**Seed-spreading drone: product brief**

**Who and why**
- Farm cooperatives and small contractors sow cover crops and spread granules on plots too wet or small for a tractor.
- They need an electric multi-rotor drone with a tank and spreader, carried by van and flown by one operator.
- 20 a year. Mid-priced: cost matters, but after safe flight.

**Load and spreading**
- 3 kg of free-flowing seed or granules, grains up to 3 mm.
- 8 m swath from 3 m up; a full load out within a minute; rate set and shut off in flight.
- Pouring until no more goes in must stop at about 3 kg of seed (0.75 kg per litre).
- The operator can see what is left, and opens the tank for cleaning without tools.

**Flight**
- Full thrust at least 1.5 times the loaded weight.
- If one motor stops, it still lands under control.
- 8 minutes loaded on our existing pack: 22.2 V, 22 Ah, 200 x 95 x 70 mm, 2.7 kg.
- Works with our 2.4 GHz transmitter and 920 MHz ground station; radios type-approved.

**Size and handling**
- 11 kg empty, with pack.
- Turning blades stay inside a 1.4 m square; height up to 800 mm.
- Made compact by hand, it passes a 1 m door standing on its own gear, with nothing unplugged.
- In that state, an arm withstands 100 N at its tip.
- Lands loaded at 0.5 m/s without damage.

**Safety and surroundings**
- One stop button cuts all drives, even if the flight controller hangs.
- Dusty fields, dew and fertiliser; no flying in rain.

**Our shop**
- A prototype workshop with lathes, mills, welding and sheet-metal work. Local suppliers cast, mould, print, form plastics, cut sheet, finish metal and assemble circuit boards.

**Design reasoning**

**1. Loads first**

I estimate 12.6 kg empty, so 15.6 kg or 153 N at take-off. That is 38 N for each of four arms. A landing at 0.5 m/s and a 100 N push on a folded arm are the other two cases that size parts.

**2. Four arms, a rotor above and below each**

- Four single rotors are lighter, but losing one loses the craft.
- Eight rotors side by side survive a failure. In a ring inside the 1.4 m square they could have propellers of about 395 mm, but they need eight fold joints, locks and wire runs.
- Eight rotors in four coaxial pairs need four joints. The price is about a fifth of the pair's thrust.

With 520 mm propellers and axes 700 mm apart, the blades stay inside 1,220 mm. They pass 235 mm from the centre, 41 mm outside the canopy's lip.

A pair gives 65 N, so full thrust is 260 N, or 1.7 times the weight. If one motor stops, its partner can still pull 40 N alone. That arm and the opposite one can run at 30 N and the other two at 47 N. This is above the motors' rated torque but under their peak, so it serves for landing only.

**3. Rotors on bought outrunners**

At full load each rotor needs about 0.59 N m at 3,750 rpm, against 0.6 rated and 1.0 peak. Eight rotors take 8 x 0.59 x 393 = 1.85 kW at the shafts, or about 100 A from the pack. Using 80% of 22 Ah gives 10.6 minutes. Each motor draws up to 30 A, so 50 A controllers have room.

**4. Arms that fold down, with thrust closing the joint**

Detachable arms would mean 24 phase connections to remake on every trip. I fold the arms down 78 degrees instead.

The 6 mm pin lies 30 mm below the arm's axis. Thrust makes 65 N x 256 mm = 16.6 N m about it and presses the sleeve on to its stop face, so the lock doesn't carry thrust. A thumb screw wedges its cone into the sleeve, and a shoulder screw stops it from leaving its thread when it is opened.

When folded, a short tail on the sleeve is the stop. A 100 N push at the motor's outer edge then puts 100 N x 285 mm / 11 mm = 2.6 kN on the pin, which makes the pin tempered steel.

Folding also sets the height. A lower blade hanging straight down reaches 541 mm below the arm plane, so I put that plane 561 mm above the floor.

**5. Arm tube and its wires**

The 30 x 1.5 mm tube in 6061 sees 65 N x 218 mm / 912 mm³ = 16 MPa at the sleeve's mouth. Strength doesn't set its size; it also has to hold six phase wires. These cross the fold in an 11 mm conduit, fast in the arm and sliding in a bell mouth in the root block. Printed nylon guides keep them off bolts and drilled edges.

**6. Frame and landing gear**

Two 1.5 mm plates, 44 mm apart, hold the root blocks, leg sockets and electrics. They are 7075 because a tilted landing bends them hard.

The skids are the springs, at about 34 N/mm together. At 0.5 m/s they sink 16 of the 18 mm under the tees, with 550 N in all. Each skid end then sees 137 N x 341 mm / 227 mm³ = 206 MPa. That is too near 6061's yield of about 240, so the skids are 7075 too.

**7. A tank that stops its own filling**

3 kg of seed is 4 litres. A line on the wall relies on the operator looking, and a load cell still lets the seed in. So the filler's spout runs down to the middle of the hopper. Grain can't rise above the outlet that feeds it, and the neck backs up.

The spout falls 170 mm at 40 degrees, which gives the tank much of its height. Most of the space above the heap stays empty.

The walls are clear polycarbonate. Floor, hopper, gate and disc are clear copolyester, which fertiliser doesn't crack. The floor hangs on four thumb screws and comes off with the dispenser.

The hopper cone stays in the tank. Its notches and slots leave gaps of 0.6 mm and more round the spider, frames and leads, where fine grain would trickle out. Clear silicone fills them, down to the spider's underside and no lower. Below that the cone's mouth only laps into the funnel, whose rim stands 4.6 mm above it, so the two still part when the floor comes off.

**8. Gate and disc on one axis**

A slide gate would feed one side of the disc. A rotary shutter with four windows feeds it from four sides, through about 1,170 mm² when open.

- **Gate:** a servo drives it 2 to 1, giving 1.4 N m rated. Even if all 30 N of seed lay on it, with friction of 0.4 at 30 mm, it would need 0.36 N m. The stroke takes 0.24 s.
- **Disc:** 140 mm across. At 7 kg a minute and 860 rpm it needs 0.117 kg/s x 90 rad/s x 0.07² m² = 0.052 N m plus some drag, close to the 0.06 rated. It runs on the gear motor's own sealed bearings.

**9. Power and stop**

The pack feeds a 300 A solid-state switch through a 250 A connector. The stop button's loop runs straight to that switch, and unplugging the canopy opens it too. The radios sit in a plastic box on top, clear of the metal plates.

**Making, at 20 a year**

- **Laser-cut sheet:** plates, trays, tank frames, spider, wiper. No tooling; threads and small holes are added in jigs.
- **Milled 7075:** root blocks, fold sleeves and tip fittings, with pocket corners to suit the cutter.
- **Turned:** pins, lock screws, motor cups, hub, spindle.
- **Sawn tube:** arms, legs, cross tubes, skids.
- **Printed nylon:** leg fittings, wire guides, drive housing. **Printed clear resin:** filler neck, gear guard.
- **Vacuum-formed:** canopy and hopper cones, with draft and one simple tool each. **Rolled hot and welded:** tank walls.
- **Milled or routed clear sheet:** tank floor, shutter, disc. **Moulded rubber:** skid caps.
- **Bought:** motors, propellers, controllers, pack, switch, servo, gear motor, radios, connectors.

**Assembly and service**

1. Fit root blocks, controllers, switch and power board to the lower plate; add leg sockets and close with the upper plate.
2. Build the tank on its frames, tie in the leads, seal the hopper cone, add the dispenser, and hang it on four M4 screws.
3. Add legs, cross tubes and skids.
4. Pin on the finished arms.
5. Fit avionics, pack and canopy; propellers last.

Four captive screws free the canopy for a pack change.

**Check against the brief**

| Target | Verdict |
|---|---|
| 3 kg, grains to 3 mm | The tank holds it, but whether the motors carry it isn't shown: hover uses an estimated 98% of rated torque. Their heating has to be measured at full load, and larger motors fitted if they run too hot. The hopper cone is sealed against fine grain; to be tested |
| Thrust 1.5 times weight | 1.7 estimated; to be tested, since 12% less thrust would miss it |
| One motor stopped | Thrust suffices; to be tested |
| 8 minutes | 10.6 calculated; to be tested |
| 11 kg empty | Missed: about 12.6 kg |
| 1.4 m square, 800 mm high | Met: 1,220 and 723 mm |
| 1 m door | Met: 866 mm folded, blades turned along the arms |
| 100 N on a folded arm | Pushed inward, the pin sees 535 MPa, with its yield at about 600. Pushed sideways, each bush takes about 100 N x 285 mm / 12 mm = 2.4 kN of its 2.5; to be tested |
| Landing at 0.5 m/s | Level, it uses 16 of the 18 mm of travel by calculation. Tilted by 5 degrees, the plates may reach 425 of about 500 MPa; to be tested |
| 8 m swath, load out in a minute | About 9 m and 26 s estimated; to be tested |
| Rate and shut-off in flight | The servo gate does both; closing on a caught grain is to be tested |
| Filling stops near 3 kg | 2.7 to 3.2 kg estimated, depending on the seed; to be tested |
| Visible level, cleaning without tools | The level shows through the clear walls and hopper from close by; how far off it can be read in flight is to be tried. The floor comes off by hand, but passes over the cross tubes with only about 3 mm to spare; to be tested |
| Stop button | Missed: the loop is separate, but the button is on the craft, so nobody can reach it safely while the blades turn. The same loop must also open from the transmitter, without the flight controller, yet stay closed when the signal drops out in flight. Opening it cuts the receiver's own supply too, so the contact must then stay open until it is reset on the craft. That circuit has to be worked out |
| Radios | Bands match, at 2.4 GHz and 920 MHz. The protocols must still be matched to the buyer's transmitter and ground station; approvals to be checked on the bought units |
| Dust, dew, fertiliser | To be tested: the motors are open, with shielded bearings. The power board's bay is open to cooling air too, so the circuit boards must be coated |
| Mid-priced | Open: parts and assembly have to be priced before release |

The fill stop measures volume, so dense fertiliser must be weighed in. The polycarbonate wall touches the load above the hopper cone, where fertiliser can crack it. Washing only lessens that, so the lower wall must become copolyester too. The oversized tank costs mass that I would look at first: it must be drawn closer round its 4 litres, with a spout that still stops the filling. What that leaves of the 1.6 kg must be found outside the plates, which have little strength to spare, and the skids, which have little travel.

The model that follows has neither these savings nor the copolyester wall, the coated boards or the stop from the transmitter yet, and I hold back its release until it has them all.

design.py (build123d, millimetres) builds the pieces and their assembly, and ends with product, the parts list, where each made piece names the folder of its shop programs. Its other words: bodies: what moves as one, the first standing still; joins: how the copies of a body hold; joints: a tree, each at 0 in the pose drawn; stops: copies that meet at the end of a range; couples: gears, screws, belts and cables; cables: drawn only; order: each copy with the way it comes from, and how far; show: about six seconds of the product at work; carries: the load of its use; yearly: how many are made in a year; spec: the ratings, loads, sizes and flows of such a product; drives: what moves each axis; tools: tool points with their payload; balances: it walks, flies, swims or balances. Part 1 of 4:

FILE: design.py
"""Coaxial octocopter with a clear spreading tank.

Four folding arms carry eight rotors in pairs. The tank under the body meters granules through a rotary gate
on to a spinning disc. Heights are measured from the plane of the arms, and the nose points to -y."""

import functools
import math

from build123d import *


# ---------------------------------------------------------------- layout
ARM_PLANE = 561  # above the floor
REACH = 495  # centre to a rotor axis
ARM_ANGLES = (45, 135, 225, 315)  # rear right, rear left, front left, front right
UPPER_BLADE_ANGLES = (-41, 51, -39, 28)
LOWER_BLADE_ANGLES = (-42, 37, -46, 33)
PITCH = {2.5: 0.45, 3: 0.5, 4: 0.7, 5: 0.8, 6: 1, 8: 0.75, 12: 0.75}  # ISO threads: coarse, but for the barrels of panel parts
CLEAR = {2.5: 2.9, 2.9: 3.2, 3: 3.4, 4: 4.5}  # clearance holes
PILOT = 2.3  # for 2.9 tapping screws in nylon
LEAD_IN = 0.5

# ---------------------------------------------------------------- centre frame
SHEET = 1.5
BAY = 44  # between the plates
UNDER, DECK = -BAY / 2 - SHEET, BAY / 2 + SHEET  # outer faces of the plates
PLATE_HALF, PLATE_CORNER = 150, 69  # octagon: half width, and half the length of a square side
SIDE_TONGUE_END, SIDE_TONGUE_HALF = 160, 39
SPACER_D, SPACER_TAP = 6, 8
SPACER_AT = [(sx * x, sy * y) for x, y in ((142, 58), (58, 142)) for sx in (1, -1) for sy in (1, -1)]
CLINCH_D, LOW_POST, HIGH_POST = 4.2, 6, 8  # self-clinching M3 standoffs, the hardened kind for sheet up to 88 HRB
TRAY_POST_AT = [(x, y) for x in (-106, 106) for y in (-42, 42)]
TRAY_L = 222
AVIONICS_Y = 103  # flight controller in front, regulator board behind
AVIONICS_HOLES = [(x, y) for x in (-44, 44) for y in (-20, 20)]
AVIONICS_TRAY = (100, 52)
HANGER_R, HANGER_GAP, HANGER_D = 135, 10, 8  # the tank hangs on 4 x M4 on a 270 circle
ARM_SLOT_R = 112
GROMMET_D, GROMMET_BORE = 12, 8

# ---------------------------------------------------------------- arm fold
FOLD_R = 231  # centre to the stop face
BLOCK_L, BLOCK_W, BULKHEAD, CHEEK, BLOCK_BORE = 63, 38, 15, 6, 26
BLOCK_SCREW_AT = [(x, y) for x in (-58, -22) for y in (-16, 16)]
BLOCK_TAP = 8
BLOCK_WINDOW_X, BLOCK_WINDOW = -40, (24, 28)
POCKET_R = 6.5
FOLDED = 78  # the tail stops the arm before a lower blade, however it stands, can meet a leg or the ground
PIN_X = 8  # as far outside the stop face as below the block
PIN_Z = -BAY / 2 - PIN_X
PIN_D, EAR_R = 6, 6
BUSH_OD, BUSH_L, BUSH_FLANGE, BUSH_T = 8, 8, 12, 1
KEEL_HALF = 9
EAR_GAP = 2 * (KEEL_HALF + BUSH_T) + 0.2
LOCK_X, LOCK_T, LOCK_HEAD_D, LOCK_HEAD_H = 16, 7, 12, 5
LOCK_RISE = 0.7  # the cone seats before the head does, and a wave washer in this gap keeps the screw from shaking loose
LOCK_TIP_D, LOCK_TIP_L, LOCK_HOLE_D, LOCK_SEAT_D = 2.9, 3.3, 3.5, 4.8
LOCK_DRAW = 0.1  # the seat lies this far outboard of the screw, whose cone wedges the sleeve on to its stop
LOCK_BOLT_AT, LOCK_BOLT_TAP = [(-BULKHEAD / 2, -12), (-BULKHEAD / 2, 12)], 8.5
LOCK_DOWEL_AT, DOWEL_D, DOWEL_L, DOWEL_IN = [(-BULKHEAD / 2, -5.5), (-BULKHEAD / 2, 5.5)], 3, 10, 5  # ISO 2338
KEEPER_D, KEEPER_L = 4, 10  # a shoulder screw, whose head keeps the lock screw in its thread
KEEPER_X = LOCK_X - (LOCK_HEAD_D + KEEPER_D) / 2 - 0.3
LOCK_TRAVEL = KEEPER_L - LOCK_RISE - LOCK_HEAD_H
CONDUIT_D, CONDUIT_BACK, CONDUIT_GUIDE_L = 11, 52, 12  # the phase wires cross the fold in a conduit that is fast in the arm and slides in the block
CLIP_GROOVE_D, CLIP_T = 4, 0.7  # DIN 6799 size 4

# ---------------------------------------------------------------- arm
TUBE_D, TUBE_WALL, TUBE_BORE = 30, 1.5, 30.1
TUBE_BOLT_IN = 12  # from each end
CLAMP_HALF, CLAMP_KEEL, PINCH_Z, SLIT = 17.5, 25.5, 21, 3
SLEEVE_L, SLEEVE_TOP, SLEEVE_GRIP, SLEEVE_BORE = 46, 21, 40, 24
SLEEVE_PINCH_X, SLEEVE_SLIT_END, TAIL_Z = (31, 41), 25, -42
FLUTE_Z, FLUTE_L, FLUTE_W, FLUTE_DEEP = 6, 34, 3, 1
COLLAR_MOUTH, COLLAR_END, COLLAR_GRIP, BAND, RELIEF, RELIEF_Z = -58, -21, 34, 12, 2, -8
COLLAR_PINCH_X = COLLAR_MOUTH + BAND / 2
CORE_D, CORE_BORE, CORE_HALF, NECK_R = 33.94, 25, 22, 3.2
WIRE_HOLE_D, WIRE_HOLE_Z, GUIDE_T, GUIDE_L = 11, 7, 1, 12.5
TUBE_START = FOLD_R + SLEEVE_L - SLEEVE_GRIP + GUIDE_T
TUBE_END = COLLAR_MOUTH + COLLAR_GRIP - GUIDE_T
TUBE_L = REACH + TUBE_END - TUBE_START
CUP_D, CUP_FLARE_D, CUP_BORE, CUP_FLANGE, CUP_L, CUP_HOLE = 38, 44, 34, 4, 25, 10
CUP_NOTCH_W, CUP_NOTCH_END = 24, -7.5
CUP_SCREW_Z, CUP_SCREW_ANGLES = 10, (-90, 0, 90)
CUP_VENT_D, CUP_VENT_Z, CUP_VENT_ANGLES = 6, 13, (-45, 45)
MOTOR_Z = CORE_HALF + CUP_FLANGE
LEAD_X, LEAD_SLOT = -11, (10.2, 5)  # where the phase wires leave a motor

# ---------------------------------------------------------------- motor (5012, 260 rpm/V) and propeller
MOTOR_PEAK_AMPS = 30  # at full throttle on a charged pack
MOTOR_D, MOTOR_H, MOTOR_BASE_D, MOTOR_BASE_T = 57, 34, 54, 4
MOTOR_HOLES = [(12.5 * math.cos(math.radians(a)), 12.5 * math.sin(math.radians(a))) for a in range(45, 360, 90)]  # 4 x M3 on 25
STATOR_D, STATOR_Z, STACK, SLOTS, POLES = 50, 10, 12, 24, 28
MOTOR_TUBE_D, MOTOR_BEARING_Z = 18, (3, 19)
FLUX_RING_D = 56.4  # the steel ring behind the magnets, bonded in the bell's skirt
PROP_HOLES, PROP_PILOT = [(-6, 0), (6, 0)], 4  # 2 x M3 at 12
PROP_HUB_D, PROP_HUB_T, PROP_CAP_D, PROP_CAP_T = 28, 7, 21, 2.5
PROP_Z = MOTOR_Z + MOTOR_H + PROP_HUB_T / 2
BLADE = [  # radius, chord ahead of and behind the blade's axis, angle, thickness, rise
    (8, 10, 10, 0, 5.6, 0), (20, 10, 11, 4, 5.4, 0), (34, 11, 17, 15, 5, 0), (52, 13, 29, 22, 4.5, 0.5), (76, 14, 36, 21, 4, 1),
    (108, 14, 35, 16, 3.6, 2), (146, 13, 29, 12, 3.1, 3), (186, 11, 22.5, 9, 2.4, 4.5), (222, 8, 16.5, 7.5, 1.9, 5.8), (246, 5, 12.5, 6.5, 1.4, 6.6), (260, 1, 9, 6, 0.8, 7)]
FOIL = [(0, 0.25), (0.1, 0.75), (0.32, 1), (0.65, 0.7), (1, 0.15)]  # share of the chord, share of the thickness

# ---------------------------------------------------------------- canopy
CANOPY_WALL, CANOPY_ROUND = 1.7, 4.7
CANOPY_DRAFT = 3
CANOPY_HALF, CANOPY_CORNER, EAVES, ROOF = 156, 72, 71, 124
ROOF_REAR = -10  # from here the roof falls to the rear eaves
NOSE_HALF, NOSE_END, NOSE_EAVES, NOSE_RIDGE, NOSE_TOP = 46, 174, 69, 135, 126
HOOD_END, HOOD_SIDE, HOOD_SPLAY = 187, 129, 56
HOOD_TOP = BAY / 2 + LOW_POST + CANOPY_WALL
LIP_R, LIP_Z = 194, -23.5
ARM_NOTCH, LEG_NOTCH, NOTCH_TOP = 44, 86, 25
CANOPY_SCREW_R, CANOPY_KEY = 176, 6  # the rear screws stand this far aside, so that canopy and compass go on one way only
CANOPY_BUSH_D, CANOPY_BUSH_H, CANOPY_BUSH_NOSE, CANOPY_KNOB_D, CANOPY_SCREW_L = 8, 9.5, 1.5, 11, 8
BOX_SIZE, BOX_Y, BOX_WALL = (88, 80, 36), 20, 2
BOX_SCREW_AT = [(x, y) for x in (-36, 36) for y in (-33, 33)]
BOX_GROMMET_Y = 15
SWITCH_Z, SWITCH_D, SWITCH_DEPTH, SWITCH_TRAVEL = 20, 12, 23, 1.5
MAST_Y, MAST_H, MAST_STUD = -60, 24, 11
PUCK_LEAD_D, PUCK_LEAD_Z = 2.4, 10  # the receiver's lead runs behind the stalk into the top box
PUCK_D, PUCK_H = 46, 10

# ---------------------------------------------------------------- landing gear
SKID_X, SKID_D, SKID_L, SKID_WALL, GEAR_WALL = 412, 16, 816, 1.5, 1
# The skids are the springs, 34 N/mm with their feet: they sag 4 of the 18 mm under the tees at rest, and 16 in a landing at 0.5 m/s.
FOOT_DROP, FOOT_W = 30, 18  # from the skid's axis to the sole under each cap
SKID_Z = FOOT_DROP - ARM_PLANE
LEG_D, LEG_Y, LEG_LEAN, LEG_TOP_Z = 18, 25, 25, 14
LEG_START, LEG_BOLT_IN = 10, 13  # along the leg: skid axis to its lower end, and each end to its bolt
LEG_BOLT_HOLE = 4.2  # M4: the craft's whole weight on one foot pulls a leg with 1.2 kN, or 34 MPa on the nylon
LEAN_TAN, LEAN_COS = math.tan(math.radians(LEG_LEAN)), math.cos(math.radians(LEG_LEAN))
LEG_L = (LEG_TOP_Z - SKID_Z) / LEAN_COS - LEG_START
LEG_X = SKID_X + SKID_Z * LEAN_TAN  # where a leg crosses the plane of the arms
PRINT_PLAY = 0.3
SOCKET_W, SOCKET_BACK, SOCKET_FRONT, SOCKET_WEB = 27, -30, 14, 8
SOCKET_BOLT_AT = [(-24, -7), (-24, 7)]
TEE_D, TEE_L, TEE_SOCKET_D, TEE_SOCKET_L = 24, 44, 25, 34
TEE_PINCH_AT = [(16, -14), (16, 14)]
EAR_T, PRINT_SLIT = 10, 1.5  # over both ears of a pinch clamp
CROSS_D, CROSS_RISE, CROSS_END, CROSS_GRIP, CROSS_RING_L = 16, 43, 18, 28, 22
CROSS_X = SKID_X - CROSS_RISE * LEAN_TAN
CROSS_L = 2 * (CROSS_X - CROSS_END)
RING_PINCH, CROSS_PINCH = 16, (-38, -15)
CROSS_TIE_D, CROSS_TIE_T = 26, 8
SKID_CAP_DEPTH, SKID_CAP_BORE, SKID_COLLAR_D = 27, 16.1, 28

# ---------------------------------------------------------------- tank
TANK_WALL, LID_T, FLOOR_T, GLUE = 2, 1, 4, 0.1
UPPER_R, LOWER_R = 187, 140
RIM_Z = -BAY / 2 - SHEET - HANGER_GAP
STEP_Z, BOTTOM_Z = -150, -391
FLOOR_Z = BOTTOM_Z + FLOOR_T
UPPER_SCREW_Z, LOWER_SCREW_Z, LID_SCREW_R = -116, -335, 179
LEG_SLOT_W, LEG_SLOT_Z = 22, -68
LID_GROMMET_AT = (40, 106)  # under the lower plate's rear window, which the dispenser's plugs pass
TIE_R, TIE_HOLE, TIE_Z = 130, 3.5, (-75, -160, -235, -310)
FILL_Z, FILL_D, FILL_L, FILL_WALL, FILL_TILT, FILL_HOLE = -75, 50, 56, 2, 40, (70, 51)
FILL_LINE_Z, FILL_LINE_L, ENGRAVED = -265, 120, 0.3  # 4 litres, or 3 kg of seed: the most that the drives are rated for
FILL_STOP_Z = -245  # the spout's level outlet: the heap shuts it with 4 litres aboard, and the tank above it stays empty
FRAME_T, FRAME_IN, FRAME_BAR, FOOT_R, FOOT_H = 6, 123, 13, 108, 7
SPIDER_Z, SPIDER_T, SPIDER_R, SPIDER_RING, SPIDER_BAR, SPIDER_SCREW_R = -346, 4, 107, 4, 24, 115
SPIDER_BLOCK, SPIDER_REAR_BAR = (76, 42), 15
POST_D, POST_TAP = 8, 11
FUNNEL_ANGLE, FUNNEL_WALL, FUNNEL_HOLE_R, FUNNEL_R = 45, 0.9, 41, 80.3  # the wall is the least that forming may leave
HOPPER_MOUTH_R, HOPPER_GAP, HOPPER_PLAY, HOPPER_ROUND = 75, 0.7, 0.6, 1.6

# ---------------------------------------------------------------- dispenser for free-flowing grains up to 3 mm
MODULE, SHUTTER_TEETH, PINION_TEETH, BACKLASH = 2, 46, 23, 0.15
SERVO_Y = -MODULE * (SHUTTER_TEETH + PINION_TEETH) / 2
GATE_TRAVEL, WINDOW_ANGLE, WINDOW_IN, WINDOW_OUT, WINDOW_ROUND = 45, 36, 22, 38, 3.2
WIPER_T, WIPER_R, WIPER_LIP = 0.5, 41, 8  # the lip in degrees
SHUTTER_T, SHUTTER_PLAY, WASHER_T = 4.8, 0.3, 0.5  # the shutter is faced to thickness, so that it keeps its end play under the wiper
SHUTTER_Z = BOTTOM_Z - WIPER_T - SHUTTER_PLAY - SHUTTER_T
HUB_D, HUB_FLANGE_D, HUB_FLANGE_T, HUB_BODY_D, HUB_SEAT_L, HUB_WEB = 35, 42, 3, 37, 13.5, 5
HUB_Z, HUB_L = BOTTOM_Z - WIPER_T, HUB_SEAT_L + HUB_WEB
HUB_SCREW_AT = [(14.5 * math.cos(math.radians(a)), 14.5 * math.sin(math.radians(a))) for a in (90, 210, 330)]
TOWER_D, SERVO_BOX_W, HOUSING_H, HOUSING_ROOF, LEAD_WAY = 36, 25, SPIDER_Z - FLOOR_Z - 0.3, 1.7, 4.6
SERVO_BOX_FROM, SERVO_BOX_TO = SERVO_Y - 22, SERVO_Y + 41
BOX_END_SCREW, HOUSING_NOSE = (0, SERVO_Y - 32.5), SERVO_Y - 37
GUARD_H, GUARD_WALL, GUARD_PLAY, GUARD_EAR_T, GUARD_BORE = 10.5, 1.5, 1.3, 3, 79
GUARD_BOLT_AT = [(-40, 40), (40, 40)]
SERVO_CASE, SERVO_EARS, SERVO_EAR_T, SERVO_UP, SERVO_DOWN, SERVO_AX = (40.4, 20), 54.5, 2.5, 10, 26.7, 10.1  # standard servo
SERVO_HOLES = [(x, y) for x in (-34.85, 14.65) for y in (-5, 5)]
SERVO_COLLAR, SPLINE_D, HORN_D, HORN_T, HORN_TOP = 1.6, 5.9, 20, 2.5, 16.5
HORN_HOLES = [(7, 0), (0, 7), (-7, 0), (0, -7)]  # disc horn, 4 x M3 on 14
SERVO_Z = FLOOR_Z + SERVO_UP + 0.5
PINION_T, PINION_GAP, PINION_SEAT_D, PINION_BORE = 6, 0.6, 20.1, 6.5
PINION_Z = BOTTOM_Z - PINION_GAP - PINION_T
PINION_WEB = SERVO_Z - HORN_TOP - PINION_Z
GEAR_MOTOR_D, GEARBOX_L, GEAR_MOTOR_CAN, GEAR_MOTOR_SHAFT, GEAR_MOTOR_PILOT = 22, 18, 32, 12, 12
GEAR_MOTOR_HOLES = [(x, y) for x in (-6, 6) for y in (-6, 6)]  # 4 x M2.5 on 17
GEAR_MOTOR_Z = HUB_Z - HUB_SEAT_L
DISC_D, DISC_T, DISC_H, DISC_HUB_D, VANES, VANE_T, VANE_ROOT = 140, 2.5, 11.5, 22, 6, 3, 4.2
SPINDLE_D, SPINDLE_L, SPINDLE_FLATS, SPINDLE_BORE_L, SPINDLE_TAP, SET_SCREW_DOWN, SET_SCREW_L = 10, 25, 8, 10, 8.5, 6.5, 4
SPINDLE_FLAT_L = DISC_H  # the washer seats on the spindle's end, so that the screw clamps metal
SPINDLE_Z = GEAR_MOTOR_Z - 3
DISC_Z = SPINDLE_Z - SPINDLE_L + SPINDLE_FLAT_L - DISC_H

# ---------------------------------------------------------------- electrics
BATTERY, BATTERY_ROUND, PAD_T, STRAP_X, STRAP_W = (200, 95, 70), 6, 3, 76, 20
TRAY_Z = BAY / 2 + LOW_POST
BATTERY_Z = TRAY_Z + SHEET + PAD_T
MAIN_PLUG_X, MAIN_PLUG, MAIN_PINS, MAIN_PIN_L = 116, (18, 40), ((9, 10), (-9, 9)), 13  # y and diameter of plus and minus, whose unlike sizes key it
MAIN_SOCKET_TOP, MAIN_SHROUD, MAIN_SHROUD_WALL, MAIN_PLUG_TOP, MAIN_SOCKET_SCREW_Y = 14, 16, 1.5, 38, 14
MAIN_SWITCH_X, MAIN_SWITCH, MAIN_SWITCH_SCREW_Y, TERMINAL_X, TERMINAL_Y = 84.5, (40, 52), 20, 12.5, 7
CANOPY_PLUG_X, CANOPY_PLUG, CANOPY_PLUG_SCREW_Y = -120, (12, 26), 17
POWER_BOARD_T, POWER_BOARD_HALF, POWER_BOARD_CORNER, MAIN_PAD_X = 2, 62, 17, 38
POWER_BOARD_Z = -BAY / 2 - SHEET + HIGH_POST
POWER_BOARD_HOLES = [(x, y) for x in (-22.5, 22.5) for y in (-22.5, 22.5)]  # 4 x M3 on a 45 square
TERMINAL_D, TERMINAL_H, TERMINAL_HOLE, LINK_W, LINK_T, LINK_HOLE = 11, 5, 7.6, 10, 4, 5.3  # 2 x M5; a link carries 6 A/mm2 at full throttle
TERMINAL_RISE = 2  # of the main switch's terminals, which hold the bare links and tabs clear of its metal case
TERMINAL_AT = [(MAIN_PAD_X, way * TERMINAL_Y) for way in (1, -1)]  # plus, minus
XT60_R, XT60_SIDE, XT60_PITCH, XT60_HOLE, XT60_BODY, XT60_MATED = 43, 13, 7.2, 4.5, (8.1, 15.5), 23
AUX_Y, AUX_PITCH, AUX_HOLE = 53, 5, 1.5
ESC_SIZE, ESC_R, ESC_SIDE, ESC_HOLE_X = (54, 28, 12), 104, 20.5, 20
REGULATOR, REGULATOR_T = (98, 50), 1.6
CONTROLLER = (70, 44, 16)
DAMPER_H, DAMPER_HOLE = 10, 7
RADIO, RADIO_X = (26, 46, 12), 20

LOW = (Align.CENTER, Align.CENTER, Align.MIN)
HIGH = (Align.CENTER, Align.CENTER, Align.MAX)
UP, DOWN = (0, 0, 1), (0, 0, -1)


# ================================================================ features
def polar(radius, angle, side=0):
    """x and y of a point at that radius along a direction, and side to the left of it."""
    c, s = math.cos(math.radians(angle)), math.sin(math.radians(angle))
    return radius * c - side * s, radius * s + side * c


def on_arms(points):
    """Points given along and across one arm, repeated on all four."""
    return [polar(r, angle, side) for angle in ARM_ANGLES for r, side in points]


def rod(at, along, d, length):
    with Locations(Plane(at, z_dir=along)):
        Cylinder(d / 2, length, align=LOW)


def bore(at, along, d, depth, lead_in=0):
    with Locations(Plane(at, z_dir=along)):
        Cylinder(d / 2, depth, align=LOW, mode=Mode.SUBTRACT)
        if lead_in:
            Cone(d / 2 + lead_in, d / 2, lead_in, align=LOW, mode=Mode.SUBTRACT)


def drill_point(d):
    return d / 2 / math.tan(math.radians(59))


def drilled(at, along, d, depth):
    """A blind hole that ends in the drill's point."""
    bore(at, along, d, depth)
    with Locations(Plane(at, z_dir=along).offset(depth)):
        Cone(d / 2, 0, drill_point(d), align=LOW, mode=Mode.SUBTRACT)


def tapped(at, along, size, depth):
    """A blind thread, drilled three pitches deeper."""
    bore(at, along, size, depth)
    drilled(at, along, size - PITCH[size], depth + 3 * PITCH[size])


def turned(outline, mode=Mode.ADD):
    """Revolves an outline of (radius, z) about the z axis."""
    with BuildSketch(Plane.XZ) as section:
        Polygon(*outline, align=None)
    revolve(section.sketch, Axis.Z, mode=mode)


def holes(points, d):
    """Round holes in the open sketch."""
    with Locations(*points):
        Circle(d / 2, mode=Mode.SUBTRACT)


def octagon(half, corner):
    return [(half, -corner), (half, corner), (corner, half), (-corner, half), (-half, corner), (-half, -corner), (-corner, -half), (corner, -half)]


def rounded_polygon(points, radius):
    with BuildSketch() as outline:
        Polygon(*points, align=None)
        fillet(outline.vertices(), radius)
    return outline.sketch


def stock_tube(d, wall, length, cross_holes=(), hole=3.2):
    """A sawn tube along z, with bolt holes along y."""
    with BuildPart() as tube:
        with BuildSketch():
            Circle(d / 2)
            Circle(d / 2 - wall, mode=Mode.SUBTRACT)
        extrude(amount=length)
        for z in cross_holes:
            bore((0, -d, z), (0, 1, 0), hole, 2 * d)
    return tube.part


# ================================================================ centre frame
def plate_outline():
    """The octagon, with a tongue for each root block and for each pair of leg sockets."""
    with BuildSketch() as outline:
        Polygon(*octagon(PLATE_HALF, PLATE_CORNER), align=None)
        for angle in ARM_ANGLES[:2]:
            Rectangle(2 * (FOLD_R - BULKHEAD) - 1, BLOCK_W + 2, rotation=angle)
        Rectangle(2 * SIDE_TONGUE_END, 2 * SIDE_TONGUE_HALF)
        fillet(outline.vertices(), 3)
        holes(on_arms([(FOLD_R + x, y) for x, y in BLOCK_SCREW_AT]) + SPACER_AT, CLEAR[3])
        holes([(side * (LEG_X + x), leg + y) for side in (1, -1) for leg in (-LEG_Y, LEG_Y) for x, y in SOCKET_BOLT_AT], CLEAR[3])
    return outline.sketch


MAIN_SWITCH_SCREW_AT = [(MAIN_SWITCH_X, way * MAIN_SWITCH_SCREW_Y) for way in (1, -1)]
MAIN_SOCKET_SCREW_AT = [(MAIN_PLUG_X, way * MAIN_SOCKET_SCREW_Y) for way in (1, -1)]


def make_lower_plate():
    with BuildPart() as plate:
        with BuildSketch():
            add(plate_outline())
            Circle(22, mode=Mode.SUBTRACT)
            with PolarLocations(0, 2, 90):
                add(rounded_polygon([(50, 0), (134, -84), (134, 84)], 12), mode=Mode.SUBTRACT)
            add(rounded_polygon([(-96, 44), (-124, 72), (-124, -72), (-96, -44)], 8), mode=Mode.SUBTRACT)
            holes(MAIN_SWITCH_SCREW_AT + MAIN_SOCKET_SCREW_AT, CLEAR[3])
            holes(POWER_BOARD_HOLES, CLINCH_D)
            holes(on_arms([(ESC_R + x, y) for x in (-ESC_HOLE_X, ESC_HOLE_X) for y in (-ESC_SIDE, ESC_SIDE)]), CLEAR[3])
            holes(on_arms([(HANGER_R, 0)]), CLEAR[4])
        extrude(amount=SHEET)
    return plate.part


CANOPY_SCREW_AT = [polar(CANOPY_SCREW_R, angle, side) for angle, side in zip(ARM_ANGLES, (CANOPY_KEY, -CANOPY_KEY, 0, 0))]
UPPER_POST_AT = CANOPY_SCREW_AT + TRAY_POST_AT + [(x, AVIONICS_Y + y) for x, y in AVIONICS_HOLES]


def make_upper_plate():
    with BuildPart() as plate:
        with BuildSketch():
            add(plate_outline())
            Circle(63, mode=Mode.SUBTRACT)
            with PolarLocations(ARM_SLOT_R, 4, ARM_ANGLES[0]):
                SlotOverall(74, 34, mode=Mode.SUBTRACT)  # over the speed controllers and hanger screws
            with PolarLocations(0, 2, 90):
                add(rounded_polygon([(74, -10), (74, 10), (108, 40), (136, 28), (136, -28), (108, -40)], 8), mode=Mode.SUBTRACT)
            with PolarLocations(0, 2):
                add(rounded_polygon([(74, -8), (74, 8), (98, 29), (98, -29)], 5), mode=Mode.SUBTRACT)
            with Locations((MAIN_PLUG_X, 0)):
                RectangleRounded(MAIN_PLUG[0] + 2, MAIN_PLUG[1] + 2, 3, mode=Mode.SUBTRACT)
            with Locations((CANOPY_PLUG_X, 0)):
                RectangleRounded(CANOPY_PLUG[0] + 0.6, CANOPY_PLUG[1] + 0.6, 1, mode=Mode.SUBTRACT)
            holes([(CANOPY_PLUG_X, -CANOPY_PLUG_SCREW_Y), (CANOPY_PLUG_X, CANOPY_PLUG_SCREW_Y)], CLEAR[3])
            holes(UPPER_POST_AT, CLINCH_D)
            holes([(x, y - AVIONICS_Y) for x, y in AVIONICS_HOLES], DAMPER_HOLE)
        extrude(amount=SHEET)
    return plate.part


def make_plate_spacer():
    with BuildPart() as spacer:
        Cylinder(SPACER_D / 2, BAY, align=LOW)
        chamfer(spacer.edges().filter_by(GeomType.CIRCLE), 0.3)
        tapped((0, 0, 0), UP, 3, SPACER_TAP)
        tapped((0, 0, BAY), DOWN, 3, SPACER_TAP)
    return spacer.part


def make_battery_tray():
    with BuildPart() as tray:
        with BuildSketch():
            RectangleRounded(TRAY_L, BATTERY[1], 5)
            with GridLocations(50, 40, 4, 2):
                RectangleRounded(40, 30, 6, mode=Mode.SUBTRACT)
            with Locations((MAIN_PLUG_X, 0)):
                RectangleRounded(MAIN_PLUG[0] + 6, MAIN_PLUG[1] + 16, 4, mode=Mode.SUBTRACT)
            holes(TRAY_POST_AT, CLEAR[3])
        extrude(amount=SHEET)
    return tray.part


def make_battery_pad():
    with BuildPart() as pad:
        with BuildSketch():
            RectangleRounded(*BATTERY[:2], 8)
        extrude(amount=PAD_T)
    return pad.part


def make_avionics_tray():
    with BuildPart() as tray:
        with BuildSketch():
            RectangleRounded(*AVIONICS_TRAY, 6)
            with GridLocations(32, 0, 2, 1):
                RectangleRounded(24, 26, 5, mode=Mode.SUBTRACT)
            holes(AVIONICS_HOLES, DAMPER_HOLE)
        extrude(amount=SHEET)
    return tray.part


# ================================================================ arm fold: x runs out along the arm from the stop face
def make_root_block():
    half, low = BLOCK_W / 2, -BAY / 2
    with BuildPart() as block:
        with BuildSketch(Plane.XZ) as side:
            with Locations((-BLOCK_L / 2, 0)):
                Rectangle(BLOCK_L, BAY)
            Polygon((-12, low), (PIN_X - 3.8, PIN_Z - 4.6), (PIN_X, PIN_Z + EAR_R), (0, PIN_Z + EAR_R), (0, low), align=None)
            with Locations((PIN_X, PIN_Z)):
                Circle(EAR_R)
            fillet([v for v in side.vertices() if math.dist((v.X, v.Y), (0, PIN_Z + EAR_R)) < 0.1 or math.dist((v.X, v.Y), (-12, low)) < 0.1], EAR_R + 0.2)
            with Locations((BLOCK_WINDOW_X, 0)):
                RectangleRounded(*BLOCK_WINDOW, POCKET_R, mode=Mode.SUBTRACT)  # lets cooling air into the bay
        extrude(amount=half, both=True)
        with Locations((0, 0, low)):
            Box(BLOCK_L, EAR_GAP, BAY, align=HIGH, mode=Mode.SUBTRACT)  # between the ears
        Box(BLOCK_L, EAR_GAP, 2 * BAY, align=(Align.MIN, Align.CENTER, Align.CENTER), mode=Mode.SUBTRACT)
        with BuildSketch():
            with Locations((-BULKHEAD - BLOCK_L / 2, 0)):
                RectangleRounded(BLOCK_L, BLOCK_W - 2 * CHEEK, POCKET_R)
        extrude(amount=BAY / 2, both=True, mode=Mode.SUBTRACT)
        bore((0, 0, 0), (-1, 0, 0), BLOCK_BORE, BULKHEAD + POCKET_R, 1)  # wire way
        for way in (1, -1):
            bore((PIN_X, way * half, PIN_Z), (0, -way, 0), PIN_D, half, LEAD_IN)
            for x, y in BLOCK_SCREW_AT:
                tapped((x, y, way * BAY / 2), (0, 0, -way), 3, BLOCK_TAP)
        for x, y in LOCK_BOLT_AT:
            tapped((x, y, BAY / 2), DOWN, 4, LOCK_BOLT_TAP)
        for x, y in LOCK_DOWEL_AT:
            drilled((x, y, BAY / 2), DOWN, DOWEL_D - 0.2, DOWEL_IN + 1.5)
            bore((x, y, BAY / 2), DOWN, DOWEL_D, DOWEL_IN + 0.5)
    return block.part


def make_lock_plate():
    half = BLOCK_W / 2
    with BuildPart() as plate:
        with BuildSketch():
            add(rounded_polygon([(-BULKHEAD, -half), (2, -half), (LOCK_X + 7, -6), (LOCK_X + 7, 6), (2, half), (-BULKHEAD, half)], 3))
            holes(LOCK_BOLT_AT, CLEAR[4])
            holes(LOCK_DOWEL_AT, DOWEL_D + 0.02)
            holes([(LOCK_X, 0)], 5)  # M5
            holes([(KEEPER_X, 0)], 3)  # M3
        extrude(amount=LOCK_T)
    return plate.part


LOCK_HEAD_Z = BAY / 2 + LOCK_T + LOCK_RISE
LOCK_END = SLEEVE_TOP - LOCK_TIP_L - LOCK_HEAD_Z
LOCK_APEX = SLEEVE_TOP - LOCK_HEAD_Z - LOCK_SEAT_D / 2 + LOCK_DRAW  # of the 90 degree cone
LOCK_SCREW_OUTLINE = [  # tip, cone, M5 thread, knurled head
    (LOCK_TIP_D / 2 - 0.4, LOCK_END), (LOCK_TIP_D / 2, LOCK_END + 0.4), (LOCK_TIP_D / 2, LOCK_APEX + LOCK_TIP_D / 2), (2.5, LOCK_APEX + 2.5), (2.5, 0),
    (LOCK_HEAD_D / 2 - 0.5, 0), (LOCK_HEAD_D / 2, 0.5), (LOCK_HEAD_D / 2, LOCK_HEAD_H - 0.5), (LOCK_HEAD_D / 2 - 0.5, LOCK_HEAD_H)]
LOCK_RELIEF_D, LOCK_RELIEF_W = 4, 1.3


def make_lock_screw():
    with BuildPart() as screw:
        turned([(0, LOCK_END), *LOCK_SCREW_OUTLINE, (0, LOCK_HEAD_H)])
        turned([(LOCK_RELIEF_D / 2, -LOCK_RELIEF_W), (3, -LOCK_RELIEF_W), (3, 0), (LOCK_RELIEF_D / 2, 0)], Mode.SUBTRACT)
    return screw.part


PIN_GROOVE_Z, PIN_GROOVE_W = -BLOCK_W - 0.1, 0.8
PIN_OUTLINE = [(PIN_D / 2 - 0.5, -BLOCK_W - 3), (PIN_D / 2 - 0.02, -BLOCK_W - 2.5), (PIN_D / 2 - 0.02, 0), (4.4, 0), (4.4, 1.6), (4, 2)]


def make_hinge_pin():
    with BuildPart() as pin:
        turned([(0, PIN_OUTLINE[0][1]), *PIN_OUTLINE, (0, PIN_OUTLINE[-1][1])])
        low = PIN_GROOVE_Z - PIN_GROOVE_W
        turned([(CLIP_GROOVE_D / 2, low), (PIN_D, low), (PIN_D, PIN_GROOVE_Z), (CLIP_GROOVE_D / 2, PIN_GROOVE_Z)], Mode.SUBTRACT)
    return pin.part


def clamp_section(top):
    """The eight-sided section of a tube clamp, as (y, z)."""
    h, k = CLAMP_HALF, KEEL_HALF
    return [(h, -k), (h, top - h + k), (k, top), (-k, top), (-h, top - h + k), (-h, -k), (-k, -h), (k, -h)]


def pinch_hole(x, z):
    """Clear in the near ear, M3 in the far one."""
    bore((x, -KEEL_HALF, z), (0, 1, 0), CLEAR[3], KEEL_HALF)
    bore((x, 0, z), (0, 1, 0), 3, KEEL_HALF)


SLEEVE_BOLT_X = TUBE_START - FOLD_R + TUBE_BOLT_IN
COLLAR_BOLT_X = TUBE_END - TUBE_BOLT_IN
TAIL_LEAN = math.radians(90 - FOLDED)  # of the face that meets the block's underside
TAIL_KNEE = PIN_Z + PIN_X * math.tan(TAIL_LEAN / 2)
TAIL_X = (TAIL_Z - TAIL_KNEE) * math.tan(TAIL_LEAN)


def make_fold_sleeve():
    with BuildPart() as sleeve:
        with BuildSketch(Plane.YZ):
            Polygon(*clamp_section(SLEEVE_TOP), align=None)
        extrude(amount=SLEEVE_L)
        with BuildSketch(Plane.XZ) as keel:  # hinge lug with its stop tail, and the clamp's ears
            Polygon((0, -CLAMP_HALF), (0, TAIL_KNEE), (TAIL_X, TAIL_Z), (7, TAIL_Z), (21, -CLAMP_KEEL), (SLEEVE_L, -CLAMP_KEEL), (SLEEVE_L, -CLAMP_HALF), align=None)
            fillet([v for v in keel.vertices() if 1 < v.X < SLEEVE_L - 1], POCKET_R)
        extrude(amount=KEEL_HALF, both=True)
        bore((SLEEVE_L, 0, 0), (-1, 0, 0), TUBE_BORE, SLEEVE_GRIP, LEAD_IN)  # takes drawn tube of 30 +-0.1
        bore((0, 0, 0), (1, 0, 0), SLEEVE_BORE, SLEEVE_L, 1)
        with BuildSketch(Plane.XY.offset(-CLAMP_KEEL - 1)):
            SlotCenterPoint((SLEEVE_L, 0), (SLEEVE_SLIT_END, 0), SLIT)
        extrude(amount=CLAMP_KEEL - 12, mode=Mode.SUBTRACT)
        for x in SLEEVE_PINCH_X:
            pinch_hole(x, -PINCH_Z)
        for way in (1, -1):
            bore((PIN_X, way * KEEL_HALF, PIN_Z), (0, -way, 0), BUSH_OD, KEEL_HALF, 0.3)
            with BuildSketch(Plane.XZ.offset(way * CLAMP_HALF)):
                with Locations((SLEEVE_L / 2, -FLUTE_Z), (SLEEVE_L / 2, FLUTE_Z)):
                    SlotOverall(FLUTE_L, FLUTE_W)
            extrude(amount=-way * FLUTE_DEEP, mode=Mode.SUBTRACT)
        bore((SLEEVE_BOLT_X, -CLAMP_HALF, 0), (0, 1, 0), 3.2, 2 * CLAMP_HALF)
        bore((LOCK_X + LOCK_DRAW, 0, SLEEVE_TOP), DOWN, LOCK_HOLE_D, SLEEVE_TOP, (LOCK_SEAT_D - LOCK_HOLE_D) / 2)
    return sleeve.part


def make_conduit_holder():
    """Sits in the tube's inner end, whose face is z = 0: it holds the conduit, and its bridge keeps the wires off the cross bolt."""
    spigot, shell = SLEEVE_L - SLEEVE_GRIP + GUIDE_T - LEAD_IN, TUBE_D - 2 * TUBE_WALL - PRINT_PLAY
    length = TUBE_BOLT_IN + 5
    with BuildPart() as holder:
        turned([(CONDUIT_D / 2 + 0.1 + LEAD_IN, -spigot), (CONDUIT_D / 2 + 2.5, -spigot), (CONDUIT_D / 2 + 2.5, -GUIDE_T), (TUBE_D / 2 - PRINT_PLAY, -GUIDE_T), (TUBE_D / 2 - PRINT_PLAY, 0),
                (shell / 2, 0), (shell / 2, length - LEAD_IN), (shell / 2 - LEAD_IN, length), (shell / 2 - 1.4, length), (shell / 2 - 1.4, 0.5), (CONDUIT_D / 2 + 0.1, 0.5),
                (CONDUIT_D / 2 + 0.1, LEAD_IN - spigot)])
        rod((0, 0.7 - shell / 2, TUBE_BOLT_IN), (0, 1, 0), 6, shell - 1.4)
        bore((0, -shell, TUBE_BOLT_IN), (0, 1, 0), CLEAR[3], 2 * shell)
    return holder.part


def make_conduit_guide():
    """Lines the root block's wire way with a bell mouth, over which the conduit slides."""
    outer, throat, bell = BLOCK_BORE / 2 - 0.1, CONDUIT_D / 2 + 1.5, 4.5
    with BuildPart() as guide:
        turned([(throat, -CONDUIT_GUIDE_L), (outer - LEAD_IN, -CONDUIT_GUIDE_L), (outer, LEAD_IN - CONDUIT_GUIDE_L), (outer, 0), (throat, 0)])
        fillet(guide.edges().filter_by(GeomType.CIRCLE).filter_by(lambda edge: edge.radius < throat + 0.1), bell)
    return guide.part


def make_arm_tube():
    return stock_tube(TUBE_D, TUBE_WALL, TUBE_L, (TUBE_BOLT_IN, TUBE_L - TUBE_BOLT_IN))


# ================================================================ arm tip: the origin is on the rotor axis
def make_tip_fitting():
    with BuildPart() as fitting:
        with BuildSketch() as plan:
            with Locations(((COLLAR_MOUTH + COLLAR_END) / 2, 0)):
                Rectangle(COLLAR_END - COLLAR_MOUTH, 2 * CLAMP_HALF)
            Rectangle(-2 * COLLAR_END, 2 * KEEL_HALF, align=(Align.MAX, Align.CENTER))
            with Locations(Rot(0, 0, 180)):
                Circle(CORE_D / 2)
            fillet([v for v in plan.vertices() if abs(abs(v.Y) - KEEL_HALF) < 0.01], NECK_R)
        extrude(amount=CLAMP_HALF, both=True)
        with BuildSketch(Plane.YZ.offset(COLLAR_MOUTH)):
            Rectangle(3 * CLAMP_HALF, 3 * CLAMP_HALF)
            Polygon(*clamp_section(CLAMP_HALF), align=None, mode=Mode.SUBTRACT)
        extrude(amount=COLLAR_END - COLLAR_MOUTH + NECK_R, mode=Mode.SUBTRACT)
        Cylinder(CORE_D / 2, 2 * CORE_HALF, rotation=(0, 0, 180))
        chamfer(fitting.edges().filter_by(lambda e: abs(e.center().Z) > CORE_HALF - 0.01), LEAD_IN)
        with Locations((COLLAR_PINCH_X, 0, 0)):
            Box(BAND, 2 * KEEL_HALF, CLAMP_KEEL, align=LOW)  # ears of the clamp band
        bore((COLLAR_MOUTH, 0, 0), (1, 0, 0), TUBE_BORE, COLLAR_GRIP, LEAD_IN)  # takes drawn tube of 30 +-0.1
        with Locations((COLLAR_PINCH_X, 0, 0)):
            Box(BAND, SLIT, CLAMP_KEEL, align=LOW, mode=Mode.SUBTRACT)
        with Locations((COLLAR_MOUTH + BAND + RELIEF / 2, 0, RELIEF_Z)):
            Box(RELIEF, 2 * CLAMP_HALF, 2 * CLAMP_KEEL, align=LOW, mode=Mode.SUBTRACT)  # saw cut that frees the band
        pinch_hole(COLLAR_PINCH_X, PINCH_Z)
        bore((COLLAR_BOLT_X, -CLAMP_HALF, 0), (0, 1, 0), 3.2, 2 * CLAMP_HALF)
        Cylinder(CORE_BORE / 2, 2 * CORE_HALF, rotation=(0, 0, 45), mode=Mode.SUBTRACT)
        for way in (1, -1):
            bore((COLLAR_MOUTH + COLLAR_GRIP, 0, way * WIRE_HOLE_Z), (1, 0, 0), WIRE_HOLE_D, 16)
            for angle in CUP_SCREW_ANGLES:
                bore((0, 0, way * CUP_SCREW_Z), (*polar(1, angle), 0), 3, CORE_D)  # M3
    return fitting.part


def make_wire_guide():
    """Lines the tip fitting's two wire holes and stands proud of their edges in the core."""
    with BuildPart() as guide:
        Cylinder(TUBE_D / 2 - PRINT_PLAY, GUIDE_T, align=LOW)
        for x in (-WIRE_HOLE_Z, WIRE_HOLE_Z):
            with Locations((x, 0, 0)):
                Cylinder((WIRE_HOLE_D - PRINT_PLAY) / 2, GUIDE_T + GUIDE_L, align=LOW)
            bore((x, 0, 0), UP, WIRE_HOLE_D - 2.4, GUIDE_T + GUIDE_L, LEAD_IN)
        chamfer([face.inner_wires()[0].edge() for face in guide.faces().group_by(Axis.Z)[-1]], 0.3)
    return guide.part


CUP_OUTLINE = [(CUP_D / 2 - 0.4, -CUP_L), (CUP_D / 2, 0.4 - CUP_L), (CUP_D / 2, -7), (CUP_FLARE_D / 2 - 0.1, -2), (CUP_FLARE_D / 2 - 0.1, 0)]
CUP_INSIDE = [(CUP_BORE / 2 + LEAD_IN, -CUP_L), (CUP_BORE / 2, LEAD_IN - CUP_L), (CUP_BORE / 2, -CUP_FLANGE), (CUP_HOLE / 2, -CUP_FLANGE)]
SINK_D = 7  # ISO 10642 M3, a little under flush


def make_motor_cup():
    """The motor stands on z = 0; the skirt slips over the tip fitting's core."""
    with BuildPart() as cup:
        turned([*CUP_OUTLINE, (CUP_HOLE / 2, 0), *CUP_INSIDE[::-1]])
        with Locations((0, 0, CUP_NOTCH_END)):
            Box(CUP_D, CUP_NOTCH_W, CUP_L, align=(Align.MAX, Align.CENTER, Align.MAX), mode=Mode.SUBTRACT)
        with BuildSketch():
            with Locations((LEAD_X, 0)):
                SlotOverall(*LEAD_SLOT, rotation=90)
        extrude(amount=-CUP_FLANGE, mode=Mode.SUBTRACT)
        for x, y in MOTOR_HOLES:
            bore((x, y, -CUP_FLANGE), UP, CLEAR[3], CUP_FLANGE, (SINK_D - CLEAR[3]) / 2)
        for angle in CUP_SCREW_ANGLES:
            bore((0, 0, CUP_SCREW_Z - MOTOR_Z), (*polar(1, angle), 0), 3.2, CUP_D)
        for angle in CUP_VENT_ANGLES:
            bore((0, 0, CUP_VENT_Z - MOTOR_Z), (*polar(1, angle), 0), CUP_VENT_D, CUP_D)
    return cup.part


PROP_CAP_OUTLINE = [(PROP_CAP_D / 2 - 0.8, PROP_CAP_T), (PROP_CAP_D / 2, PROP_CAP_T - 0.8), (PROP_CAP_D / 2, 0)]


def make_propeller_cap():
    with BuildPart() as cap:
        turned([(0, PROP_CAP_T), *PROP_CAP_OUTLINE, (0, 0)])
        bore((0, 0, 0), UP, PROP_PILOT, PROP_CAP_T)
        for x, y in PROP_HOLES:
            bore((x, y, 0), UP, 3.2, PROP_CAP_T)
    return cap.part


# ---------------------------------------------------------------- bought: outrunner motor, its base on z = 0
def make_motor_base():
    with BuildPart() as base:
        with BuildSketch():
            Circle(MOTOR_BASE_D / 2)
            with PolarLocations(20, 4):
                SlotOverall(16, 7, rotation=90, mode=Mode.SUBTRACT)  # cooling windows
            with Locations((LEAD_X - 0.5, 0)):
                SlotOverall(LEAD_SLOT[0], 4.6, rotation=90, mode=Mode.SUBTRACT)
            holes(MOTOR_HOLES, 3)
        extrude(amount=MOTOR_BASE_T)
        top = MOTOR_BEARING_Z[1] + 5
        Cylinder(MOTOR_TUBE_D / 2, top, align=LOW)
        bore((0, 0, 0), UP, 13, top)
        bore((0, 0, 0), UP, 15, MOTOR_BEARING_Z[0] + 5)
        bore((0, 0, top), DOWN, 15, 5)
    return base.part


def make_motor_stator():
    with BuildPart() as core:
        with BuildSketch(Plane.XY.offset(STATOR_Z)):
            Circle(STATOR_D / 2)
            Circle(STATOR_D / 2 - 1, mode=Mode.SUBTRACT)
            with PolarLocations(STATOR_D / 2, SLOTS, 180 / SLOTS):
                Rectangle(4, 1.4, mode=Mode.SUBTRACT)
            with PolarLocations(19.4, SLOTS):
                Rectangle(10, 1.6)
            Circle(15)
            Circle(MOTOR_TUBE_D / 2, mode=Mode.SUBTRACT)
        extrude(amount=STACK)
    return core.part


def make_motor_coils():
    with BuildPart() as coils:
        with PolarLocations(19.4, SLOTS):
            with Locations((0, 0, STATOR_Z + STACK / 2)):
                Box(8, 3.8, STACK + 5)
                Box(8, 1.6, STACK, mode=Mode.SUBTRACT)
        turned([(10, 6), (16.5, 6), (16.5, 8.5), (10, 8.5)])  # links between the coils
    return coils.part


def make_motor_bearing():
    """696ZZ, 6 x 15 x 5."""
    with BuildPart() as bearing:
        turned([(3.02, 0), (4.4, 0), (4.4, 0.3), (6.3, 0.3), (6.3, 0), (7.5, 0), (7.5, 5), (6.3, 5), (6.3, 4.7), (4.4, 4.7), (4.4, 5), (3.02, 5)])
    return bearing.part

def make_motor_bell():
    r, rim = MOTOR_D / 2, MOTOR_BASE_T + 0.6
    with BuildPart() as bell:
        turned([(r - 1.4, rim), (r, rim), (r, 26), (r - 3.5, 30), (12, 31), (11, MOTOR_H), (3, MOTOR_H), (3, 24.1), (4.3, 24.1), (4.3, 26), (r - 4, 27), (r - 1.4, 24.5)])
        bore((0, 0, 0), UP, FLUX_RING_D, STATOR_Z + STACK)
        with BuildSketch(Plane.XY.offset(25)):
            with PolarLocations(18.5, 6, 30):
                RectangleRounded(9, 11, 3)  # cooling windows
        extrude(amount=MOTOR_H, mode=Mode.SUBTRACT)
        for x, y in PROP_HOLES:
            bore((x, y, MOTOR_H), DOWN, 3, 6)
    return bell.part


def make_motor_magnets():
    with BuildPart() as magnets:
        with BuildSketch(Plane.XY.offset(STATOR_Z)):
            Circle(FLUX_RING_D / 2)
            Circle(STATOR_D / 2 + 0.3, mode=Mode.SUBTRACT)
            with PolarLocations(STATOR_D / 2, POLES):
                Rectangle(3.4, 1.2, mode=Mode.SUBTRACT)
        extrude(amount=STACK)
    return magnets.part


def make_motor_shaft():
    """With the end screw that the lower bells hang from."""
    with BuildPart() as shaft:
        turned([(0, 0.8), (4.2, 0.8), (4.2, 2.95), (3, 2.95), (3, MOTOR_H), (PROP_PILOT / 2 - 0.02, MOTOR_H), (PROP_PILOT / 2 - 0.02, MOTOR_H + 4.5), (1.5, MOTOR_H + 5), (0, MOTOR_H + 5)])
    return shaft.part


def propeller(hand):
    """Two blades on a flat hub; hand 1 lifts when it turns anticlockwise, seen from above."""
    with BuildPart() as blade:
        for radius, ahead, behind, angle, thick, rise in BLADE:
            chord, camber = ahead + behind, 0.04 * (ahead + behind) * min(angle / 6, 1)
            with BuildSketch(Plane.YZ.offset(radius)):
                with BuildLine():
                    back, face = [Spline(*[Vector(hand * (ahead - along * chord), side * bulge * thick / 2 + camber * (4 * along * (1 - along) - 0.5)).rotate(Axis.Z, hand * angle)
                                           + Vector(0, rise) for along, bulge in FOIL]) for side in (1, -1)]
                    Line(back @ 0, face @ 0)
                    Line(back @ 1, face @ 1)
                make_face()
        loft()
    with BuildPart() as prop:
        Cylinder(PROP_HUB_D / 2, PROP_HUB_T)
        with PolarLocations(0, 2):
            add(blade.part)
        bore((0, 0, -PROP_HUB_T), UP, PROP_PILOT, 2 * PROP_HUB_T)
        for x, y in PROP_HOLES:
            bore((x, y, -PROP_HUB_T), UP, 3.2, 2 * PROP_HUB_T)
    return prop.part


def make_upper_propeller():
    return propeller(1)


def make_lower_propeller():
    return propeller(-1)


# ================================================================ canopy
def facet(turn, foot, head):
    """The plane through two (radius, z) points that faces outward in the direction turn."""
    return Plane((*polar(foot[0], turn), foot[1]), z_dir=(*polar(head[1] - foot[1], turn), foot[0] - head[0]))


def wall(turn, radius, z):
    return facet(turn, (radius, z), (radius - math.tan(math.radians(CANOPY_DRAFT)), z + 1))


def faceted(planes, inset):
    """The solid that lies inset behind all the planes, with rounded edges."""
    with BuildPart() as solid:
        with Locations((0, 0, LIP_Z - 10)):
            Box(4 * LIP_R, 4 * LIP_R, 2 * ROOF, align=LOW)
        for plane in planes:
            split(bisect_by=plane.offset(-CANOPY_ROUND), keep=Keep.BOTTOM)
        offset(amount=CANOPY_ROUND - inset, kind=Kind.ARC)
        split(bisect_by=Plane.XY.offset(LIP_Z))
    return solid.part


@functools.cache
def canopy_form(inset):
    """Octagonal house, nose rib and four arm hoods; with the wall as inset it is the forming tool."""
    square, diagonal = range(0, 360, 90), (CANOPY_HALF + CANOPY_CORNER) / math.sqrt(2)
    house = [Plane.XY.offset(ROOF), facet(90, (CANOPY_HALF, EAVES), (ROOF_REAR, ROOF))]
    house += [wall(a, CANOPY_HALF, EAVES) for a in square] + [facet(a, (CANOPY_HALF, EAVES), (CANOPY_CORNER, ROOF)) for a in (0, 180, 270)]
    house += [wall(a, diagonal, EAVES) for a in ARM_ANGLES] + [facet(a, (diagonal, EAVES), (CANOPY_CORNER * math.sqrt(2), ROOF)) for a in ARM_ANGLES]
    nose = [Plane.XY.offset(NOSE_TOP), wall(0, NOSE_HALF, NOSE_TOP), wall(180, NOSE_HALF, NOSE_TOP)]
    nose += [wall(a, NOSE_END, NOSE_EAVES) for a in (90, 270)] + [facet(a, (NOSE_END, NOSE_EAVES), (NOSE_RIDGE, NOSE_TOP)) for a in (90, 270)]
    hood_walls = ((0, HOOD_END), (180, 40 - HOOD_END), (HOOD_SPLAY, HOOD_SIDE), (-HOOD_SPLAY, HOOD_SIDE))
    hoods = [[Plane.XY.offset(HOOD_TOP), *[wall(arm + turn, radius, HOOD_TOP) for turn, radius in hood_walls]] for arm in ARM_ANGLES]
    with BuildPart() as form:
        for planes in (house, nose, *hoods):
            add(faceted(planes, inset))
    return form.part


CANOPY_HOLES = ([((x, y, HOOD_TOP), CANOPY_BUSH_D + 0.2) for x, y in CANOPY_SCREW_AT] + [((x, BOX_Y + y, NOSE_TOP), CLEAR[2.9]) for x, y in BOX_SCREW_AT]
                + [((0, BOX_GROMMET_Y, NOSE_TOP), GROMMET_D), ((0, MAST_Y, NOSE_TOP), 6.2)])
CANOPY_NOTCHES = [(angle, ARM_NOTCH) for angle in ARM_ANGLES] + [(0, LEG_NOTCH), (180, LEG_NOTCH)]


def make_canopy():
    with BuildPart() as canopy:
        add(canopy_form(0))
        with BuildSketch(Plane.XY.offset(LIP_Z)):
            Circle(LIP_R)
        extrude(amount=CANOPY_WALL)
        add(canopy_form(CANOPY_WALL), mode=Mode.SUBTRACT)
        for angle, width in CANOPY_NOTCHES:
            with Locations(Location((*polar(PLATE_HALF, angle), NOTCH_TOP), (0, 0, angle))):
                Box(LIP_R, width, ROOF, align=(Align.MIN, Align.CENTER, Align.MAX), mode=Mode.SUBTRACT)
        for at, d in CANOPY_HOLES:
            bore(at, DOWN, d, 2 * CANOPY_WALL)
    return canopy.part


def make_top_box():
    width, depth, height = BOX_SIZE
    with BuildPart() as box:
        Box(width, depth, height, align=LOW)
        fillet(box.edges().filter_by(Axis.X).group_by(Axis.Z)[-1], 6)
        offset(amount=-BOX_WALL, openings=box.faces().sort_by(Axis.Z)[0])
        for x, y in BOX_SCREW_AT:
            with Locations((x + math.copysign(1.5, x), y + math.copysign(1, y), 0)):
                Box(11, 10, 12, align=LOW)
            bore((x, y, 0), UP, PILOT, 10, 0.4)
        bore((0, depth / 2, SWITCH_Z), (0, -1, 0), SWITCH_D + 0.2, BOX_WALL)
        with BuildSketch(Plane.XZ.offset(depth / 2)):  # the satellite receiver's lead is laid in from below
            SlotCenterToCenter(2 * PUCK_LEAD_Z, PUCK_LEAD_D + 0.6, rotation=90)
        extrude(amount=-BOX_WALL, mode=Mode.SUBTRACT)
    return box.part


MAST_OUTLINE = [  # M6 stud, foot, stalk, saucer
    (2.4, -MAST_STUD), (3, 0.6 - MAST_STUD), (3, 0), (18, 0), (18, 1.2), (3.5, 2.5), (3.5, MAST_H - 6), (14, MAST_H - 1), (14, MAST_H)]
MAST_RELIEF_D, MAST_RELIEF_W = 4.7, 1.3


def make_antenna_mast():
    with BuildPart() as mast:
        turned([(0, -MAST_STUD), *MAST_OUTLINE, (0, MAST_H)])
        turned([(MAST_RELIEF_D / 2, -MAST_RELIEF_W), (4, -MAST_RELIEF_W), (4, 0), (MAST_RELIEF_D / 2, 0)], Mode.SUBTRACT)
    return mast.part


# ================================================================ landing gear: drawn for the +x side
LEG_UP = Vector(-LEAN_TAN, 0, 1).normalized()  # along a leg
LEG_OUT = Vector(1, 0, LEAN_TAN).normalized()  # square to it
LEG_TOP = LEG_UP * (LEG_TOP_Z / LEAN_COS)
SOCKET_CROSS_BOLT = LEG_TOP - LEG_UP * LEG_BOLT_IN
TEE_CROSS_BOLT = LEG_UP * (LEG_START + LEG_BOLT_IN)


def make_leg_socket():
    """Holds both legs of a side between the plates."""
    half, front = BAY / 2, SOCKET_FRONT / LEAN_COS
    with BuildPart() as block:
        with BuildSketch(Plane.XZ):
            Polygon((SOCKET_BACK, -half), (front + half * LEAN_TAN, -half), (front - half * LEAN_TAN, half), (SOCKET_BACK, half), align=None)
        extrude(amount=SOCKET_W / 2, both=True)
        chamfer(block.edges().filter_by(lambda e: e.center().X > 0 and abs(e.center().Z) < 1), 3)
        bore(LEG_TOP, -LEG_UP, LEG_D + PRINT_PLAY, 2 * BAY)
        bore(SOCKET_CROSS_BOLT - Vector(0, SOCKET_W, 0), (0, 1, 0), LEG_BOLT_HOLE, 2 * SOCKET_W)
        for x, y in SOCKET_BOLT_AT:
            bore((x, y, -half), UP, CLEAR[3], BAY, LEAD_IN)
    with BuildPart() as socket:
        with Locations((0, -LEG_Y, 0), (0, LEG_Y, 0)):
            add(block.part)
        with Locations((SOCKET_BACK + SOCKET_WEB / 2, 0, 0)):
            Box(SOCKET_WEB, 2 * LEG_Y - SOCKET_W, BAY)  # takes the shear between the legs when one end of a skid lands first
    return socket.part


def make_leg():
    return stock_tube(LEG_D, GEAR_WALL, LEG_L, (LEG_BOLT_IN, LEG_L - LEG_BOLT_IN), LEG_BOLT_HOLE)


def make_cross_tube():
    return stock_tube(CROSS_D, GEAR_WALL, CROSS_L)


def make_skid():
    return stock_tube(SKID_D, SKID_WALL, SKID_L)


def make_skid_tee():
    """The origin is on the skid's axis, which runs along y."""
    with BuildPart() as tee:
        rod((0, -TEE_L / 2, 0), (0, 1, 0), TEE_D, TEE_L)
        rod((0, 0, 0), LEG_UP, TEE_SOCKET_D - 1.5, LEG_START)
        rod(LEG_UP * (LEG_START - 3), LEG_UP, TEE_SOCKET_D, TEE_SOCKET_L - LEG_START + 3)
        rod(TEE_CROSS_BOLT - Vector(0, SOCKET_W / 2, 0), (0, 1, 0), 11, SOCKET_W)  # flats for head and nut
        with BuildSketch():
            with Locations(*[(x - 4, y) for x, y in TEE_PINCH_AT]):
                RectangleRounded(18, 11, 4)
        extrude(amount=EAR_T / 2, both=True)
        for way in (1, -1):
            bore((0, way * TEE_L / 2, 0), (0, -way, 0), SKID_D + PRINT_PLAY / 2, TEE_L / 2, LEAD_IN)
        bore(LEG_UP * TEE_SOCKET_L, -LEG_UP, LEG_D + PRINT_PLAY, TEE_SOCKET_L - LEG_START, LEAD_IN)
        Box(TEE_D, TEE_L, PRINT_SLIT, align=(Align.MIN, Align.CENTER, Align.CENTER), mode=Mode.SUBTRACT)
        bore(TEE_CROSS_BOLT - Vector(0, TEE_L / 2, 0), (0, 1, 0), LEG_BOLT_HOLE, TEE_L)
        for x, y in TEE_PINCH_AT:
            bore((x, y, -EAR_T), UP, CLEAR[3], 2 * EAR_T)
    return tee.part
